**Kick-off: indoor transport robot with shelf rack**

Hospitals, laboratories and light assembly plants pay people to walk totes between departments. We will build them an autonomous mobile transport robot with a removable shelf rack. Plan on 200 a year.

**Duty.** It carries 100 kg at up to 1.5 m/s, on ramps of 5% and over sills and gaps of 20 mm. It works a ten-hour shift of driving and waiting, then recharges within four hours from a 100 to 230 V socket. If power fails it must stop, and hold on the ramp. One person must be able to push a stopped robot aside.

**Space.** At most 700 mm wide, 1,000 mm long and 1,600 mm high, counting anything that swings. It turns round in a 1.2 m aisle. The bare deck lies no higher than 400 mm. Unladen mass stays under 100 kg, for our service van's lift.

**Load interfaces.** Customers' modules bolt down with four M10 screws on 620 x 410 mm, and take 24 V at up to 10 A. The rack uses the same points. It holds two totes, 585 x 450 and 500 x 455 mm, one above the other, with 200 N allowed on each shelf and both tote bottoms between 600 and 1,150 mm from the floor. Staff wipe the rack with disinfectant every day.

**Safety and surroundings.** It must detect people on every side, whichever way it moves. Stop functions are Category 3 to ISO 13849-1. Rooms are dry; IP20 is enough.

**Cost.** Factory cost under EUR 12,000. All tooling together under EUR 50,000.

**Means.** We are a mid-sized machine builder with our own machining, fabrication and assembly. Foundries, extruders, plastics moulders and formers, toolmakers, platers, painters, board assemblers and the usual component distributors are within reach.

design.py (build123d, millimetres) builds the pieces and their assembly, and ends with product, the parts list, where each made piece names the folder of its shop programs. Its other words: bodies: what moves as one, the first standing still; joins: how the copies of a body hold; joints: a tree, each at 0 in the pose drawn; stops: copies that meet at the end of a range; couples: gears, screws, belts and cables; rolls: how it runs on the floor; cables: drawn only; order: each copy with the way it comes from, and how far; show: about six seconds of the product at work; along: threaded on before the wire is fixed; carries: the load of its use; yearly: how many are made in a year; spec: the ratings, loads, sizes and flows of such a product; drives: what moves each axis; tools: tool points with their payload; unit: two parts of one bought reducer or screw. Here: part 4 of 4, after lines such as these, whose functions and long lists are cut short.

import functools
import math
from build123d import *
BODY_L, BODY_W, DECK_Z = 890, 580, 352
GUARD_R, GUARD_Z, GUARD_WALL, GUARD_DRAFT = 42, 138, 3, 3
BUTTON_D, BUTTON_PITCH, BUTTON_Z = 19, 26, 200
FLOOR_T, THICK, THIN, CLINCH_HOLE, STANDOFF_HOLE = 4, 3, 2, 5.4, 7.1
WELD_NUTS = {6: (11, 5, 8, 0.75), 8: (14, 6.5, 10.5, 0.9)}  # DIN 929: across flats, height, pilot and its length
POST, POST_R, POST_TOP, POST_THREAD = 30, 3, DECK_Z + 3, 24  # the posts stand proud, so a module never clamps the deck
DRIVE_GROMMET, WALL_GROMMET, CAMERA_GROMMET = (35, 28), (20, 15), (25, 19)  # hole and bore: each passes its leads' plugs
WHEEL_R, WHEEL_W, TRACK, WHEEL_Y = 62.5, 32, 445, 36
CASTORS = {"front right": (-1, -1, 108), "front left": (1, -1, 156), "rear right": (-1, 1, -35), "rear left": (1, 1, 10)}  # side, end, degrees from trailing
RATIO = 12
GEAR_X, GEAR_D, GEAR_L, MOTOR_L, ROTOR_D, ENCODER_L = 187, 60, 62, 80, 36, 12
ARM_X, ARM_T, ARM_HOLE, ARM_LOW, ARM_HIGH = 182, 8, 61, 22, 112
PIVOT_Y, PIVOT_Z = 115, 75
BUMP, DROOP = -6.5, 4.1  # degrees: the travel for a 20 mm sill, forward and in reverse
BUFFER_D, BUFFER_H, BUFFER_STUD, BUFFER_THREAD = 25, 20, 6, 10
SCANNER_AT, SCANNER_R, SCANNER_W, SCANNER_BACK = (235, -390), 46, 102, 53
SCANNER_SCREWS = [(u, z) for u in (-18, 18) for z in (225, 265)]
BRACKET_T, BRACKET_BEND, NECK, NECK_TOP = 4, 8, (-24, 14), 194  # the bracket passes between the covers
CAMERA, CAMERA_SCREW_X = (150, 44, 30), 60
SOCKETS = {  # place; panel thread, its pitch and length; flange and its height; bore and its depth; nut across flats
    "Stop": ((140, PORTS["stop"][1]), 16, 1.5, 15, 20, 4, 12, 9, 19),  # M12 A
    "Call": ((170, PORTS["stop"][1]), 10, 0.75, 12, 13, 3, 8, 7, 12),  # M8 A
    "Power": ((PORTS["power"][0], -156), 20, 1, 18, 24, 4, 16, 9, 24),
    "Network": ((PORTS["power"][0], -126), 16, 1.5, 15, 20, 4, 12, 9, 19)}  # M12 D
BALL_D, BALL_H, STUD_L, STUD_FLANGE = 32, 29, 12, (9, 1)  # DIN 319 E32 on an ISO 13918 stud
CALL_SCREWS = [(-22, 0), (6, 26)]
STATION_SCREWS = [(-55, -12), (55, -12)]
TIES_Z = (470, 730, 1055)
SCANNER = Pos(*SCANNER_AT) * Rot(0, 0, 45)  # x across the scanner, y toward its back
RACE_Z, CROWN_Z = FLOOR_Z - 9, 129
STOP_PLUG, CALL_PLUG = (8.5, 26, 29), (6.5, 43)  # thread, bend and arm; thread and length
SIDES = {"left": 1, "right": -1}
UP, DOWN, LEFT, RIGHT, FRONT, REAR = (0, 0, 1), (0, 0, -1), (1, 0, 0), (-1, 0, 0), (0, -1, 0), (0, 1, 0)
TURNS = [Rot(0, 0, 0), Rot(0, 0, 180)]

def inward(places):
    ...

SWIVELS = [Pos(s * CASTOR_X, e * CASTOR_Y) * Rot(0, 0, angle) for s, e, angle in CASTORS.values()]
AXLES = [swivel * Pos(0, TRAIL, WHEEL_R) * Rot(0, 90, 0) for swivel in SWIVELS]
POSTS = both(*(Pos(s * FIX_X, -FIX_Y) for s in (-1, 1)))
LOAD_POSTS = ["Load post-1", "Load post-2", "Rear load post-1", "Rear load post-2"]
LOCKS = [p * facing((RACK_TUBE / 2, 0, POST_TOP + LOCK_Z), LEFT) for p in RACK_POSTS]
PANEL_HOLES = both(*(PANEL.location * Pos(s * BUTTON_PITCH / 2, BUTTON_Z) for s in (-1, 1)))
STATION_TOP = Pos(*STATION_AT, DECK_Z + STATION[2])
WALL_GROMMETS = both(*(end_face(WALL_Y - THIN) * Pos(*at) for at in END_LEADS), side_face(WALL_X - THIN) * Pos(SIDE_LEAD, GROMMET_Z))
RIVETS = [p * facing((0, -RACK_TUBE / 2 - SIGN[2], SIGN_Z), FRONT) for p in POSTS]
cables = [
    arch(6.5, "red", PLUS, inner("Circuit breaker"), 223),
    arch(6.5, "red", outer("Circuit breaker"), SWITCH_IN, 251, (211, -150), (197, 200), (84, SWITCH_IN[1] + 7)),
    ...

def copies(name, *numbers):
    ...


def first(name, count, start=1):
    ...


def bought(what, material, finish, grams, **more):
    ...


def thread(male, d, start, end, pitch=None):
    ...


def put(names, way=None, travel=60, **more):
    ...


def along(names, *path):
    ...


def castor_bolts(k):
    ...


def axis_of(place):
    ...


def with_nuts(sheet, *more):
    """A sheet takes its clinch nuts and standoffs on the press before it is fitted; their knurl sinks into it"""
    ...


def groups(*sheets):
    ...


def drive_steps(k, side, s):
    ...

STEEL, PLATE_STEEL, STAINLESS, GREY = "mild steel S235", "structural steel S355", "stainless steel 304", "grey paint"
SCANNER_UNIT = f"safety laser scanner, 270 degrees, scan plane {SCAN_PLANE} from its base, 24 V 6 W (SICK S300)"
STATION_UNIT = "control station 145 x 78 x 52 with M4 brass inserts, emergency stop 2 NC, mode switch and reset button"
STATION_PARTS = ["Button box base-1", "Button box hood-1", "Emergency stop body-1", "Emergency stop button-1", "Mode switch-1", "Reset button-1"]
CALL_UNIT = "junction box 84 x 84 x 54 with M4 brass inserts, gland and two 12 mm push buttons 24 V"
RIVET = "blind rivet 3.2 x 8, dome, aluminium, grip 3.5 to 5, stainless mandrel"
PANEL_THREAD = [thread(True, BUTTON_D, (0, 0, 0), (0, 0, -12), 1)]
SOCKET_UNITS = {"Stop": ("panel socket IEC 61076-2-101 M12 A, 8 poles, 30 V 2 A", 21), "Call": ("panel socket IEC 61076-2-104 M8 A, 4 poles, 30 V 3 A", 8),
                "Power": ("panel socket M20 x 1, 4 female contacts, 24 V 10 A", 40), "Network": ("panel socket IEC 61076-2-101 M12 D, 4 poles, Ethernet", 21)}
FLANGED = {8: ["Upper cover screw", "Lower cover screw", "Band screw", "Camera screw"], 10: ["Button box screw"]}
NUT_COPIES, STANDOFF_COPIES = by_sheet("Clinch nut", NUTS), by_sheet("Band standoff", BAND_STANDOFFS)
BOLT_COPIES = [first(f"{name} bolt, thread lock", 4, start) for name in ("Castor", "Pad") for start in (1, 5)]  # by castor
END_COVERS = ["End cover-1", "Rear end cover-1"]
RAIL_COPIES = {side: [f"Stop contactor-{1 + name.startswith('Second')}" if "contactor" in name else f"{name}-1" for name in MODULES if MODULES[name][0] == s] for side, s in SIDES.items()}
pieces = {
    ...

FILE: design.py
    "Pad buffer": bought("yellow polyurethane buffer 25 x 20, 95 Shore A, stud M6 x 6 with locking patch", "TPU", "yellow rubber", 22, threads=[thread(True, 6, (0, 0, 0), (0, 0, BUFFER_STUD))]),
    "Castor nut": bought("hexagon weld nut DIN 929 M8, plain steel", "mild steel", GREY, 6, threads=[thread(False, 8, (0, 0, -WELD_NUTS[8][3]), (0, 0, WELD_NUTS[8][1]))]),
    "Rack nut": bought("hexagon weld nut DIN 929 M6, stainless A2", "stainless steel", "stainless steel", 3, threads=[thread(False, 6, (0, 0, -WELD_NUTS[6][3]), (0, 0, WELD_NUTS[6][1]))]),
    "Rack screw, thread lock": bought("set screw with cone point ISO 4027 M6 x 10, stainless A2", "stainless steel", "stainless steel", 1.3, threads=[thread(True, 6, (0, 0, 0), (0, 0, -7.5))]),
    "Battery": bought("lithium NMC battery 24 V 40 Ah, 60 A steady and 120 A peak, with protection board and thermistor", "ABS", "#27313f plastic", 8000),
    "Charger": bought("battery charger 100-230 V AC in, 24 V 15 A out, fused, with lamp outputs and a drive-inhibit contact", "aluminium", "aluminium", 2300),
    "Motor controller": bought("two-channel brushless motor controller 24 V, 2 x 60 A, separate logic supply, CAN", "aluminium", "black paint", 450),
    "Computer": bought("fanless computer 24 V 25 W, two RS-422 ports", "aluminium", "dark grey paint", 750),
    "DIN rail": bought("DIN rail EN 60715 35 x 7.5, 320 long", "zinc steel", "zinc steel", 108),
    "End clamp": bought("snap-on end clamp with steel claws for 35 mm rail, 5.2 wide", "PA6", "grey plastic", 7),
    "Circuit breaker": bought("DIN rail circuit breaker 63 A DC, curve C (resettable fuse)", "PA6", "white plastic", 120),
    "Latching relay": bought("DIN rail latching relay 120 A, set and reset coils 24 V", "PA6", "black plastic", 180),
    "Stop contactor": bought("DIN rail safety contactor, two poles 100 A, coil 24 V with suppressor", "PA6", "grey plastic", 620),
    "Precharge resistor": bought("DIN rail precharge resistor 22 ohm 50 W", "aluminium", "aluminium", 80),
    "Brake relay": bought("DIN rail brake relay, 6 changeover contacts 40 A with 0.1 ohm star resistors, coil 24 V with suppressor", "PA6", "blue plastic", 350),
    "Power terminals": bought("DIN rail terminal blocks, 5 x 10 mm2, fused", "PA6", "grey plastic", 200),
    "Safety controller": bought("DIN rail safety controller 24 V 9 W, Category 3, with speed monitor for two encoders and Ethernet gateway", "PA6", "yellow plastic", 680),
    "Stop optocoupler": bought("DIN rail optocoupler 24 V", "PA6", "green plastic", 50),
    "Converter": bought("DIN rail DC converter 24 V to 24 V 6 A with transient protection", "aluminium", "aluminium", 520),
    "Signal terminals": bought("DIN rail terminal blocks, 5 x 2.5 mm2, fused", "PA6", "grey plastic", 150),
    "Router": bought("DIN rail dual-band Wi-Fi router 24 V 5 W, three Ethernet ports", "ABS", "white plastic", 260),
    "Brake module": bought("safety brake module for 35 mm rail, two channels 24 V 1 A with varistors and a release input, holds both coils at half voltage, 5 W", "PA6", "yellow plastic", 120),
    "Camera": bought("3D depth camera, USB 5 V 2 W", "ABS", "black plastic", 280, threads=[thread(False, 4, (x, 0, 0), (x, 0, 8)) for x in (-CAMERA_SCREW_X, CAMERA_SCREW_X)]),
    "Loudspeaker": bought("active loudspeaker 70 mm, USB 5 V 3 W", "steel", "black paint", 160),
    "Laser scanner": bought(SCANNER_UNIT, "aluminium", "yellow paint", 1050, threads=[thread(False, 5, (u, SCANNER_BACK, z), (u, SCANNER_BACK - 8, z)) for u, z in SCANNER_SCREWS]),
    "Scanner window": bought(SCANNER_UNIT, "PC", "black plastic", 150),
    "Ultrasonic sensor": bought("ultrasonic range sensor 40 kHz, 5 V 15 mA", "aluminium", "black paint", 12),
    "Side LED strip": bought("RGB LED strip 24 V 4.5 W, 590 long, self-adhesive", "PET", "white plastic", 18),
    "End LED strip": bought("RGB LED strip 24 V 2 W, 288 long, self-adhesive", "PET", "white plastic", 9),
    **{f"{name} socket": bought(what, "brass", "nickel", grams, threads=[thread(True, d, (0, 0, 0), (0, 0, -tail), pitch), thread(False, bore, (0, 0, high), (0, 0, high - deep), 1)])
       for name, (what, grams) in SOCKET_UNITS.items() for _, d, pitch, tail, _, high, bore, deep, _ in [SOCKETS[name]]},
    **{f"{name} socket nut": bought(f"panel nut M{d} x {pitch}", "brass", "nickel", round(d * d / 90, 1), threads=[thread(False, d, (0, 0, 0), (0, 0, 3), pitch)]) for name, (_, d, pitch, *_) in SOCKETS.items()},
    "Stop plug": bought("angled plug IEC 61076-2-101 M12 A, 8 poles, 30 V 2 A", "PA6", "black plastic", 30, threads=[thread(True, 12, (0, 0, 0), (0, 0, STOP_PLUG[0]), 1)]),
    "Call plug": bought("straight plug IEC 61076-2-104 M8 A, 4 poles, 30 V 3 A", "PA6", "black plastic", 10, threads=[thread(True, 8, (0, 0, 0), (0, 0, CALL_PLUG[0]), 1)]),
    "Lead coupler": bought("cable coupler M8, 4 poles, 30 V 3 A", "PA6", "black plastic", 8),
    "Panel button": bought("push button 19 mm, two poles, 24 V 2 A", "aluminium", "black paint", 14, threads=PANEL_THREAD),
    "Charge lamp": bought("indicator lamp 19 mm with LED and resistor, 24 V 15 mA", "aluminium", "black paint", 14, threads=PANEL_THREAD),
    "Battery switch": bought("battery disconnect switch 48 V 150 A, rotary, with terminal boots", "PA6", "red plastic", 140),
    "Brake release switch": bought("snap-in rocker switch, on-off, one pole, 24 V 6 A, with push-on tabs, 2 mm panel", "PA6", "black plastic", 4),
    "Mains socket": bought("IEC appliance inlet C14, 10 A, with fuse and insulating boot, snap-in, 2 mm panel", "PA6", "black plastic", 24),
    "Panel nut": bought("ring nut M19 x 1", "brass", "nickel", 4, threads=[thread(False, BUTTON_D, (0, 0, -GUARD_WALL), (0, 0, -GUARD_WALL - 3), 1)]),
    "Button box base": bought(STATION_UNIT, "ABS", "#b9b6a8 plastic", 45, threads=[thread(False, 4, (*p, 0), (*p, 7)) for p in STATION_SCREWS]),
    "Button box hood": bought(STATION_UNIT, "ABS", "#d9d3bd plastic", 90), "Emergency stop body": bought(STATION_UNIT, "PA6", "black plastic", 45),
    "Emergency stop button": bought(STATION_UNIT, "PA6", "red plastic", 12), "Mode switch": bought(STATION_UNIT, "PA6", "black plastic", 45),
    "Reset button": bought(STATION_UNIT, "PA6", "#7f93b8 plastic", 35),
    "Call box": bought(CALL_UNIT, "PS", "#c9cbc4 plastic", 80, threads=[thread(False, 4, (*p, 0), (*p, 7)) for p in CALL_SCREWS]),
    "Call box lid": bought(CALL_UNIT, "PS", "#c9cbc4 plastic", 30), "Call button": bought(CALL_UNIT, "stainless steel", "chrome", 10),
    "Ball bumper": bought("ball knob with brass insert DIN 319 E32, M8, black", "bakelite", "black plastic", 29, threads=[thread(False, 8, (0, 0, 0), (0, 0, STUD_L))]),
    "Weld stud": bought("weld stud M8 x 12, ISO 13918 PT, stainless A2", "stainless steel", "stainless steel", 5, threads=[thread(True, 8, (0, 0, STUD_FLANGE[1]), (0, 0, STUD_L))]),
    "Post cap": bought("tube end plug or cap, plug for tube 20 x 20 x 1-2", "polyethylene", "grey plastic", 1.8),
    "Sign rivet": bought(RIVET, "aluminium AlMg3.5", "aluminium", 0.19, set=True), "Rivet mandrel": bought(RIVET, "stainless steel", "stainless steel", 0.2),
    "Cable tie": bought("cable tie 3.6 x 140, nylon, 180 N", "PA6", "black plastic", 1, flexible=True),
    "Loom tie": bought("cable tie 3.6 x 300, nylon, 180 N", "PA6", "black plastic", 1, flexible=True),
    **{name: bought(f"rubber grommet for a {hole} mm hole, {hole} x {bore}, {panel} mm panel", "rubber", "black rubber", grams, flexible=True)
       for name, (hole, bore), panel, grams in (("Grommet", DRIVE_GROMMET, FLOOR_T, 6), ("Wall grommet", WALL_GROMMET, THIN, 2), ("Camera grommet", CAMERA_GROMMET, THIN, 3))},
    "Bracket dowel": bought("slotted spring pin ISO 8752 5 x 20, heavy duty, 17.54 kN", "spring steel", "oiled spring steel", 1.82),
    "Earth spring washer": bought("spring lock washer M4, DIN 127 B, 4.1 x 7.6 x 0.9", "spring steel", "zinc steel", 0.2),
    **{name: bought(f"flanged button screw ISO 7380-2 M4 x {length}, with locking patch", "steel", "zinc steel", 1.4, threads=[thread(True, 4, (0, 0, 0), (0, 0, -length))])
       for length, names in FLANGED.items() for name in names},
    "Call box screw": bought("flanged button screw ISO 7380-2 M4 x 8, stainless A2, with locking patch", "stainless steel", "stainless steel", 1.4, threads=[thread(True, 4, (0, 0, 0), (0, 0, -8))]),
    "Earth terminal": bought("insulated ring terminal M4, 1.5 mm2", "copper", "tin", 1),
    "Cover standoff": bought("male-female hexagon standoff M4 x 20 + 8, 7 across flats, brass", "brass", "brass", 7.21, threads=[thread(True, 4, (0, 0, -1.05), (0, 0, -8)), thread(False, 4, (0, 0, 20), (0, 0, 12))]),
    "Board standoff": bought("male-female hexagon standoff M3 x 10 + 6, 5.5 across flats, brass", "brass", "brass", 2.2, threads=[thread(True, 3, (0, 0, -0.75), (0, 0, -6)), thread(False, 3, (0, 0, 10), (0, 0, 4))]),
    "Blue tote": bought("stacking tray 585 x 450 x 96", "PP", "#35628f plastic", 1400, prop=True),
    "Dark tote": bought("ribbed stacking tote 500 x 455 x 94", "PP", "#2b2f31 plastic", 1000, prop=True),
    **{f"{name}, thread lock": {"bought": size} for size, names in {
        "ISO4762 M8x16": ["Pivot screw"], "ISO4762 M6x12": ["Bracket screw"], "ISO4762 M5x20": ["Gearbox screw"], "ISO4762 M5x16": ["Spindle screw"], "ISO4762 M5x12": ["Tie screw"],
        "ISO4026 M6x6": ["Pivot set screw"], "ISO4017 M8x16": ["Castor bolt"], "ISO4017 M8x10": ["Pad bolt"],
        "ISO7380 M5x12": ["Flange screw"], "ISO7380 M5x10": ["Scanner screw"], "ISO7380 M4x8": ["Unit screw", "Beam screw", "Speaker screw", "Plate screw", "Switch screw"],
        "ISO7380 M4x6": ["Strap screw", "Rail screw"], "ISO7380 M3x6": ["Board screw"]}.items() for name in names},
    "Clinch nut": {"bought": "CLINCH M4"}, "Band standoff": {"bought": "STANDOFF M4x8"},
    "Guard screw": {"bought": "TAPPING 4.2x16"}, "Earth screw": {"bought": "ISO7380 M4x6"},
}

bodies, joints = {"frame": []}, []
for k, (side, s) in enumerate(SIDES.items(), 1):
    bodies[f"{side} arm"] = [f"{side.title()} swing arm-1", *copies("Pivot bush", k, k + 2), *copies("Wheel bearing inner ring", k, k + 2),
                             *(f"{name}-{k}" for name in ("Castor pad", "Pivot tube", "Spindle", "Circlip", "Gearbox housing", "Motor stator", "Motor brake", "Motor encoder")),
                             f"Castor plate-{5 - k}", *BOLT_COPIES[4 - k],
                             *first("Gearbox screw, thread lock", 4, 4 * k - 3), *first("Spindle screw, thread lock", 6, 6 * k - 5)]
    bodies[f"{side} wheel"] = [*(f"{name}-{k}" for name in ("Wheel hub", "Wheel tread", "Drive flange", "Gearbox output shaft", "Shaft key")),
                               *copies("Wheel bearing outer ring", k, k + 2), *first("Flange screw, thread lock", 6, 6 * k - 5)]
    bodies[f"{side} rotor"] = [f"Motor rotor-{k}", f"Brake disc-{k}"]
    joints += [{"name": f"{side} suspension", "type": "hinge", "on": "frame", "moves": f"{side} arm", "at": [s * ARM_X, PIVOT_Y, PIVOT_Z], "axis": LEFT, "range": [BUMP, DROOP]},
               {"name": f"{side} wheel", "type": "hinge", "on": f"{side} arm", "moves": f"{side} wheel", "at": [s * TRACK / 2, WHEEL_Y, WHEEL_R], "axis": LEFT},
               {"name": f"{side} rotor", "type": "hinge", "on": f"{side} arm", "moves": f"{side} rotor", "at": [s * (GEAR_X - GEAR_L - MOTOR_L / 2), WHEEL_Y, WHEEL_R], "axis": LEFT}]
for k, name in enumerate(CASTORS):
    bodies[f"{name} fork"], bodies[f"{name} castor wheel"] = [f"Castor fork-{k + 1}"], [f"Castor wheel-{k + 1}", f"Castor tyre-{k + 1}"]
    carrier = f"{name.split()[1]} arm" if name.startswith("rear") else "frame"
    joints += [{"name": f"{name} swivel", "type": "hinge", "on": carrier, "moves": f"{name} fork", "at": list(SWIVELS[k].position + Vector(0, 0, RACE_Z)), "axis": UP},
               {"name": f"{name} castor wheel", "type": "hinge", "on": f"{name} fork", "moves": f"{name} castor wheel", "at": list(AXLES[k].position), "axis": axis_of(AXLES[k])}]
bodies["stop button"] = ["Emergency stop button-1"]
joints.append({"name": "stop button", "type": "slide", "on": "frame", "moves": "stop button", "at": list(STATION_TOP.position), "axis": DOWN, "range": [0, 5],
               "holds_by": ["Emergency stop button-1", "Emergency stop body-1"]})

joins = [
    *([name, "Floor plate-1", "weld"] for name in ["Front tub-1", "Rear tub-1", *first("Outrigger", 4), *first("Castor nut", 8),
                                                   *(copy for name in ("Load post", "Post gusset", "Pivot hanger", "Side wall", "End wall") for copy in first(name, 2))]),
    *([nut, sheet, "press"] for fasteners in (NUT_COPIES, STANDOFF_COPIES) for sheet, nuts in fasteners.items() for nut in nuts),
    *([name, "Rear tub-1", "weld"] for name in ["Service panel-1", *first("Pivot boss", 2)]), *([name, "Service panel-1", "snap"] for name in ("Mains socket-1", "Brake release switch-1")),
    *([f"Outrigger-{k}", f"{end} tub-1", "weld"] for k, end in enumerate(("Front", "Rear", "Rear", "Front"), 1)),
    *([f"Side wall-{wall}", post, "weld"] for wall, post in zip((2, 1, 1, 2), LOAD_POSTS)), *([f"Post gusset-{k}", f"Rear load post-{k}", "weld"] for k in (1, 2)),
    *([f"Bracket dowel-{k}", post, "press"] for k, post in enumerate(LOAD_POSTS[1::2], 1)),
    *([f"{name}-{k}", f"{side.title()} swing arm-1", "weld"] for k, side in enumerate(SIDES, 1) for name in ("Pivot tube", "Castor pad")),
    *([f"Pivot bush-{k}", f"Pivot tube-{2 - k % 2}", "press"] for k in range(1, 5)),
    *([f"Wheel bearing outer ring-{k}", f"Wheel hub-{2 - k % 2}", "press"] for k in range(1, 5)),
    *([f"Wheel tread-{k}", f"Wheel hub-{k}", "overmould"] for k in (1, 2)),
    *([name, f"DIN rail-{k}", "snap"] for k, side in enumerate(SIDES, 1) for name in RAIL_COPIES[side] + first("End clamp", 2, 2 * k - 1)),
    *([f"Ultrasonic sensor-{k}", END_COVERS[(k - 1) // 2], "glue"] for k in range(1, 5)),
    *([f"{where} LED strip-{k}", f"{where} wall-{k}", "glue"] for where in ("Side", "End") for k in (1, 2)),  # by their own adhesive tape
    ["Battery pad-1", "Front tub-1", "glue"], ["Strap pad-1", "Battery strap-1", "glue"], *([stop, "Floor plate-1", "glue"] for stop in first("Battery stop", 2)),
    *([f"Loom tie-{k}", f"Deck beam-{(k + 1) // 2}", "tie"] for k in range(1, 5)),
    *([f"Rack post-{k}", other, "weld"] for k, long in enumerate((2, 1, 1, 2), 1)
      for other in (f"Rack foot-{k}", "Shelf-1", "Shelf-2", f"Cross rail-{(k + 1) // 2}", f"Long rail-{long}", f"Weld stud-{k}", f"Rack nut-{k}")),
    *([f"Shelf stop-{k}", f"Rack post-{post}", "weld"] for k in range(1, 5) for post in ((2, 3) if k < 3 else (1, 4))),
    ["Box gusset-1", "Cross rail-1", "weld"], ["Box gusset-1", "Long rail-1", "weld"],
    *([f"Post cap-{k}", f"Rack post-{k}", "press"] for k in range(1, 5)),
    *(join for k in range(1, 5) for join in ([f"Sign rivet-{k}", f"Rack post-{k}", "stake"], [f"Rivet mandrel-{k}", f"Sign rivet-{k}", "crimp"])),  # pulled from outside
    *([tie, "Rack post-2", "tie"] for tie in first("Cable tie", len(TIES_Z))),
    ["Blue tote-1", "Shelf-1", "rests"], ["Dark tote-1", "Shelf-2", "rests"],
]

BACK = [list((turn * SCANNER).y_axis.direction) for turn in TURNS]
order = [
    *(with_nuts(sheet) for sheet in ["Front tub-1", "Service panel-1", *first("Outrigger", 4), *first("Side wall", 2), *first("End wall", 2)]),
    with_nuts("Rear tub-1", put("Pivot boss-1", LEFT, 20), put("Pivot boss-2", RIGHT, 20), put(groups("Service panel-1"), UP, 110)),
    put("Floor plate-1"), put(first("Castor nut", 8), UP, 20), put(groups("Front tub-1"), DOWN, 110), put(groups("Rear tub-1"), DOWN, 110), put(first("Pivot hanger", 2), DOWN, 110),
    *(put(groups(sheet), DOWN, 110) for sheet in first("Outrigger", 4)), put(first("Post gusset", 2), UP, 20), put(LOAD_POSTS, UP, 70),
    *(put(groups(sheet), UP, 210) for sheet in first("Side wall", 2) + first("End wall", 2)),

    put("Bracket dowel-1", LEFT, 30), put("Bracket dowel-2", RIGHT, 30), put(first("Rubber buffer", 2), DOWN, 60), put(first("Pad buffer", 2), DOWN, 60),
    put(first("Grommet", 2), UP, 20), *(put(f"Wall grommet-{k}", axis_of(at), 40) for k, at in enumerate(WALL_GROMMETS, 1)), put("Camera grommet-1", FRONT, 40), put(first("Cover standoff", 10), UP, 20),
    put(["Mains socket-1", "Battery switch-1", "Brake release switch-1"], REAR, 80), put(first("Switch screw, thread lock", 2), REAR, 40),
    *(step for k in (1, 2) for step in (
        {"group": f"guard {k}", "steps": [put(f"Corner guard-{k}"),
                                          put(first(("Panel button", "Charge lamp")[k - 1], 2), axis_of(PANEL_HOLES[2 * k - 1]), 30),
                                          put(first("Panel nut", 2, 2 * k - 1), axis_of(inward(PANEL_HOLES)[2 * k - 1]), 25)]},
        put(f"@guard {k}", UP, 220))),
    put(first("Guard screw", 6), DOWN, 120),
    *(step for k, (side, s) in enumerate(SIDES.items(), 1) for step in drive_steps(k, side, s)), put(first("Pivot set screw, thread lock", 2), DOWN, 70),
    *(put([f"Castor {part}-{k}" for part in ("plate", "fork", "wheel", "tyre")], DOWN, 160) for k in range(1, 5)), *(step for k in range(4) for step in castor_bolts(k)),
    put("Charger-1", UP, 310), put(["Motor controller-1", "Computer-1"], UP, 200), put(first("Unit screw, thread lock", 12), UP, 310),
    put(first("DIN rail", 2), UP, 200), put(first("Rail screw, thread lock", 4), UP, 200), *(put(RAIL_COPIES[side], UP, 200) for side in SIDES), put(first("End clamp", 4), UP, 200),
    put(first("Board standoff", 4), UP, 200), put("Interface board-1", UP, 200), put(first("Board screw, thread lock", 4), UP, 200),
    put("Earth terminal-1", UP, 15), put("Earth spring washer-1", UP, 15), put("Earth screw-1", UP, 15),
    put("Camera-1", FRONT, 30), put(first("Camera screw", 2), REAR, 15), along("Loudspeaker-1", (0, -5, 0), (0, 0, 130)), put(first("Speaker screw, thread lock", 4), FRONT, 15),
    *(step for k, back in enumerate(BACK, 1) for step in (
        {"group": f"scanner {k}", "steps": [put(f"Scanner bracket-{k}"), put([f"Laser scanner-{k}", f"Scanner window-{k}"], [-v for v in back], 110), put(first("Scanner screw, thread lock", 4, 4 * k - 3), back, 15)]},
        along(f"@scanner {k}", Vector((LEFT, RIGHT)[k - 1]) * (BRACKET_T + 1), Vector(back) * -110), put(first("Bracket screw, thread lock", 2, 2 * k - 1), (LEFT, RIGHT)[k - 1], 70))),
    *(step for k in (1, 2) for step in (
        with_nuts(f"Deck beam-{k}"), put(groups(f"Deck beam-{k}"), UP, 50),
        put(f"Beam screw, thread lock-{2 * k - 1}", LEFT, 15), put(f"Beam screw, thread lock-{2 * k}", RIGHT, 15))),
    with_nuts("Connector plate-1", put([f"{name} socket-1" for name in SOCKETS], UP, 25), put([f"{name} socket nut-1" for name in SOCKETS], DOWN, 25)),
    along(groups("Connector plate-1"), (-110, 0, 0), (0, 0, 40)), put(first("Plate screw, thread lock", 2), LEFT, 15), put(first("Loom tie", 4), in_place="tied"),
    put("Battery pad-1", UP, 310), put("Battery-1", UP, 310), put(first("Battery stop", 2), UP, 30),
    {"group": "strap", "steps": [put("Battery strap-1"), put("Strap pad-1", DOWN, 30)]}, along("@strap", (0, 0, 110), (-10, 0, 0), (0, 0, 90)), put(first("Strap screw, thread lock", 2), UP, 200),
    put(first("Cross tie", 2), UP, 40), put(first("Tie screw, thread lock", 4), FRONT, 100), put(first("Tie screw, thread lock", 4, 5), REAR, 100),
    *(step for k, way in ((1, FRONT), (2, REAR)) for step in (
        {"group": f"end cover {k}", "steps": [put(END_COVERS[k - 1]), put(first("Ultrasonic sensor", 2, 2 * k - 1), [-v for v in way], 45)]}, put(f"@end cover {k}", way, 70))),
    put("Side cover-1", LEFT, 70), put("Side cover-2", RIGHT, 70), put(first("Lower cover screw", 8), DOWN, 15),
    *(put(names, way, 50) for k, (out, ahead) in enumerate(((LEFT, FRONT), (RIGHT, REAR)), 1) for names, way in (
        (f"Side LED strip-{k}", out), (f"End LED strip-{k}", ahead), (f"Side light band-{k}", out), (f"End light band-{k}", ahead),
        (first("Band screw", 3, 5 * k - 4), out), (first("Band screw", 2, 5 * k - 1), ahead))),
    put(first("Upper cover screw", 10), UP, 190),
    {"group": "top cover", "steps": [put("Top cover-1"), put(STATION_PARTS, UP, 30), put(first("Button box screw", 2), DOWN, 15)]},
    put("@top cover", UP, 160), put("Stop plug-1", UP, 40),  # only a plug's ring turns as it is screwed home
    {"group": "rack", "steps": [
        put("Shelf-1"), put(copies("Rack post", 2, 3), LEFT, 30), put(copies("Rack post", 1, 4), RIGHT, 30), put(first("Rack foot", 4), DOWN, 20), put("Shelf-2", UP, 350),
        put(first("Shelf stop", 2), LEFT, 30), put(first("Shelf stop", 2, 3), RIGHT, 30),
        *(put(f"Rack nut-{k}", axis_of(at), 30) for k, at in enumerate(LOCKS, 1)), put(first("Cross rail", 2), UP, 30), put(first("Long rail", 2), UP, 30), put("Box gusset-1", UP, 20),
        *(put(first(name, 2, 2 * k - 1), way, 20) for name in ("Weld stud", "Ball bumper") for k, way in ((1, FRONT), (2, REAR))), put(first("Post cap", 4), UP, 20)]},
    put(first("Rack spigot", 4), UP, 30), put("@rack", UP, 70), *(put(f"Rack screw, thread lock-{k}", axis_of(at), 20) for k, at in enumerate(LOCKS, 1)),
    put("Sign-1", FRONT, 40), put("Sign-2", REAR, 40), *(put([f"Sign rivet-{k}", f"Rivet mandrel-{k}"], axis_of(at), 40) for k, at in enumerate(RIVETS, 1)),
    put(["Call box-1", "Call box lid-1", *first("Call button", 2)], UP, 20), along(first("Call box screw", 2), (0, 0, -40), (130, 0, 0)), put("Call plug-1", UP, 60), put("Lead coupler-1", RIGHT, 60),
    put(first("Cable tie", len(TIES_Z)), in_place="tied"), along("Blue tote-1", (0, 0, 25), (-480, 0, 0)), along("Dark tote-1", (0, 0, 25), (-480, 0, 0)),  # lifted over the stops
]

TOP_SPEED = round(math.degrees(1500 / WHEEL_R))
product = {
    "name": "MiR100 autonomous mobile transport robot with shelf rack",
    "yearly": 200,
    "pieces": pieces,
    "bodies": bodies,
    "joins": joins,
    "joints": joints,
    "stops": [{"joint": f"{side} suspension", "at": at, "between": between} for k, side in enumerate(SIDES, 1)
              for at, between in ((BUMP, [f"{side.title()} swing arm-1", f"Rubber buffer-{k}"]), (DROOP, [f"Castor pad-{k}", f"Pad buffer-{k}"]))],
    "couples": [{"follows": f"{side} rotor", "drive": f"{side} wheel", "ratio": RATIO, "between": [f"Motor rotor-{k}", f"Gearbox output shaft-{k}"], "unit": True} for k, side in enumerate(SIDES, 1)],
    # The motors' 0.8 and 2.4 N m, through 12:1 at 90 %
    "drives": [{"joint": f"{side} wheel", "by": [f"Motor stator-{k}", f"Motor rotor-{k}"], "rated": 8.6, "peak": 26, "speed": TOP_SPEED, "brake": True} for k, side in enumerate(SIDES, 1)],
    "rolls": {"along": FRONT, "wheels": [[f"{side} wheel", f"Wheel tread-{k}"] for k, side in enumerate(SIDES, 1)]
              + [[f"{name} castor wheel", f"Castor tyre-{k}"] for k, name in enumerate(CASTORS, 1)]},
    "tools": [{"on": name, "at": list(post.position + Vector(0, 0, POST_TOP)), "payload_kg": 25} for name, post in zip(LOAD_POSTS, POSTS)],  # one load of 100 kg, shared by four posts
    "carries": [{"on": LOAD_POSTS, "newtons": 1000}, {"on": ["Shelf-1"], "newtons": 200}, {"on": ["Shelf-2"], "newtons": 200}],
    "cables": cables,
    "order": order,
    "show": [{"light": True, "seconds": 0.5},
             {"move": {f"{name} swivel": -angle for name, (_, _, angle) in CASTORS.items()}, "seconds": 1},
             {"move": {"roll": 1800}, "seconds": 3.5},
             {"move": {"stop button": 5}, "seconds": 0.5}],
    "spec": {"size": [BODY_W, BODY_L, None], "grams": 81000, "volts": 24, "watts": 95, "run_hours": 10, "ip": 20, "mates": [["Load post-1", "M10"]]},
}
